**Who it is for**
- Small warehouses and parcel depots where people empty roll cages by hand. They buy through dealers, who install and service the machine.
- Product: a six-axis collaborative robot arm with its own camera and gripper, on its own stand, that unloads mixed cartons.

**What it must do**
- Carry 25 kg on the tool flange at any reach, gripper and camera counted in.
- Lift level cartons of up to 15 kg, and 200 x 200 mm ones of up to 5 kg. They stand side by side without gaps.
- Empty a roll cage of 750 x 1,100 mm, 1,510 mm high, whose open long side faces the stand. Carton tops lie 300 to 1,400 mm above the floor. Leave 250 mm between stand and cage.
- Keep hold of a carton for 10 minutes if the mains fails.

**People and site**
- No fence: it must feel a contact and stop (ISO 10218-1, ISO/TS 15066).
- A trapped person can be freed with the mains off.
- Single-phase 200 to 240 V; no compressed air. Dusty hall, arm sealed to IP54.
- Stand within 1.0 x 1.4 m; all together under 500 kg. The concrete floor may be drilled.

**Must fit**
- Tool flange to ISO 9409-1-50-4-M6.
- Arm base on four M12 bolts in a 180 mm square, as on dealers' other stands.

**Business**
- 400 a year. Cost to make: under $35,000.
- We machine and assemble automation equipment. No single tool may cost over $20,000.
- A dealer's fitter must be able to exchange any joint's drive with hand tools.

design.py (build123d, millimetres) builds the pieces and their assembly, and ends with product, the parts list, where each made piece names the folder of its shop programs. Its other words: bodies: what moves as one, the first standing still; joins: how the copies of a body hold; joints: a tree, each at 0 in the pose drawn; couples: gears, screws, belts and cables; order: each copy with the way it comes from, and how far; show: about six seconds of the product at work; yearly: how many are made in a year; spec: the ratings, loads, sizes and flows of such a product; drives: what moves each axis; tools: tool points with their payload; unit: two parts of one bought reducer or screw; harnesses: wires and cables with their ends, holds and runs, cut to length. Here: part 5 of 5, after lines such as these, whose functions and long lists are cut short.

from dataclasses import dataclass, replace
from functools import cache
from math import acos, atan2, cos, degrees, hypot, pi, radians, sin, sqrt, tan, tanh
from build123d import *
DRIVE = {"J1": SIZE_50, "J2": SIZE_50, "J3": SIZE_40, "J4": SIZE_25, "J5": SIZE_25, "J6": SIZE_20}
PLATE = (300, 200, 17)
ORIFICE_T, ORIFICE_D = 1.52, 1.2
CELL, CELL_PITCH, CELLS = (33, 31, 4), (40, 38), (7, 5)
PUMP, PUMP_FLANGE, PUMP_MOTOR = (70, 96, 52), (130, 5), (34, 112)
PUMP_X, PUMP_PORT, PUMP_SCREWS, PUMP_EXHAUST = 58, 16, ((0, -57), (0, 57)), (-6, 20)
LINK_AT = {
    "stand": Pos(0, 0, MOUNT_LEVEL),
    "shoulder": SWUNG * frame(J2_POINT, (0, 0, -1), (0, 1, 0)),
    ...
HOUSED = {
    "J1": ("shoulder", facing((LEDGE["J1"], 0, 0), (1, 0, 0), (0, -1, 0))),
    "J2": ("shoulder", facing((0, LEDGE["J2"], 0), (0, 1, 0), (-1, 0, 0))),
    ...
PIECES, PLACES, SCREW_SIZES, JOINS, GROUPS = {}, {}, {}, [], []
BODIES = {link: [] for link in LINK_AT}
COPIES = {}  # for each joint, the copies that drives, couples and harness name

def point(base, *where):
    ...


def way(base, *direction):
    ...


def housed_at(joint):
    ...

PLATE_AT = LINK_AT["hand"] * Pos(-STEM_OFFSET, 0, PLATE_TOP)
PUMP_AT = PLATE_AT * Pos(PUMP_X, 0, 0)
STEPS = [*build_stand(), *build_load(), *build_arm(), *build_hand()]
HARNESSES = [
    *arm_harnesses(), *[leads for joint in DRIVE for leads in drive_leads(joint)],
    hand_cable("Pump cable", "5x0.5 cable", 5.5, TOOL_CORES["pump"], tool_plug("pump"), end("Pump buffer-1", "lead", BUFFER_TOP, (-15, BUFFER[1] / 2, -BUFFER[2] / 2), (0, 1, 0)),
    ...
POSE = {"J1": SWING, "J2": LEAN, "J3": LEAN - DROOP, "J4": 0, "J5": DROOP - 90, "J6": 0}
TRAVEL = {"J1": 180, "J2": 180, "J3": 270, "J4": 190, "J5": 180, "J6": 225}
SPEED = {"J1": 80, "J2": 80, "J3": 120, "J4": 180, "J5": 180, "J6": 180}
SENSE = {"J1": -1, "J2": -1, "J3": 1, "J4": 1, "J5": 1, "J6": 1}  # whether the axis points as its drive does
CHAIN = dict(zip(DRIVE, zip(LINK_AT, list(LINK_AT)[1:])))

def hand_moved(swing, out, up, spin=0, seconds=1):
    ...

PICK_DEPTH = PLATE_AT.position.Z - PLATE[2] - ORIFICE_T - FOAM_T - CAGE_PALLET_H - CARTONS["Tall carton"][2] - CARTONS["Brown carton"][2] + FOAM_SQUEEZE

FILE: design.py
product = {
    "name": "Collaborative depalletizing robot",
    "yearly": 400,
    "pieces": PIECES,
    "bodies": BODIES,
    "joins": JOINS,
    "joints": [{"name": j, "type": "hinge", "on": on, "moves": moves, "at": point(housed_at(j), 0, 0, 0), "axis": way(housed_at(j), 0, 0, SENSE[j]),
                "range": [-TRAVEL[j] - POSE[j], TRAVEL[j] - POSE[j]]} for j, (on, moves) in CHAIN.items()]
    + [{"name": f"{j} rotor", "type": "hinge", "on": HOUSED[j][0], "moves": f"{j} rotor", "at": point(housed_at(j), 0, 0, DRIVE[j].front_bearing),
        "axis": way(housed_at(j), 0, 0, SENSE[j])} for j in DRIVE],
    "couples": [{"follows": f"{j} rotor", "drive": j, "ratio": -s.ratio if HOUSED[j][0] == CHAIN[j][0] else s.ratio,
                 "between": [COPIES[j]["wave"], COPIES[j]["flex"]], "unit": True} for j, s in DRIVE.items()],
    # At full reach a 21 kg carton on the level pad asks 1120 N m of J2, 376 of J3 and 108 of the wrist.
    # Were the pad tilted out, it would ask 1245, 501 and 164: each brake holds at least 1.4 times that.
    "drives": [{"joint": j, "by": [COPIES[j]["stator"], COPIES[j]["rotor"]], "rated": s.rated, "peak": s.peak, "speed": SPEED[j], "brake": True} for j, s in DRIVE.items()],
    # Hand and camera, 8 kg, count against the flange's 25: 17 kg are left for the carton, and 21 within 1756 mm of J1, where the arm is rated for 30.
    # The controller keeps a laden pad level and under 2 m/s2, and with over 10 kg under 0.4 m/s, at which a brake stop shifts the carton by less than 4 mm.
    # The site's anchors take what the brakes add when the mains fails.
    "tools": [{"on": "Tool flange-1", "at": point(LINK_AT["hand"], 0, 0, 0), "payload_kg": 25}],
    "harnesses": HARNESSES,
    "order": GROUPS + STEPS,
    "show": [
        {"move": {"J4": 14, "J5": -10}, "seconds": 0.6},  # look over the load
        hand_moved(3, 130, 0, seconds=0.5),
        hand_moved(3, 130, -PICK_DEPTH / 2, seconds=0.5),
        hand_moved(3, 130, -PICK_DEPTH, seconds=0.6),  # down onto the highest carton
        hand_moved(3, 130, -PICK_DEPTH / 2, seconds=0.4),
        hand_moved(0, 100, 420),  # clear of the cage
        hand_moved(-184, 400, 200, spin=90, seconds=2.4),
        hand_moved(-184, 400, -900, spin=90),  # set it down
        hand_moved(-184, 100, 420),
        hand_moved(0, 100, 420, seconds=2.4),
        hand_moved(0, 0, 0, seconds=0.6),
    ],
    # Arm 135 kg and controller 20 kg; estimated: hand and camera 8, pedestal 88, platform 154, vision computer 15.
    "spec": {"grams": 420000, "mates": [["Tool flange-1", "PCD 50"], ["Base-1", "holes 180"]], "loads": [{"on": "Suction plate-1", "newtons": 210, "way": [0, 0, -1]}],
             "flows": [{"of": "air", "bar": 0.6, "in": point(PLATE_AT, 2 * CELL_PITCH[0], 0, -PLATE[2] - ORIFICE_T / 2), "out": point(PUMP_AT, PUMP_EXHAUST[0], 2 - PUMP[1] / 2, PUMP_EXHAUST[1]), "bore": ORIFICE_D}]},
}
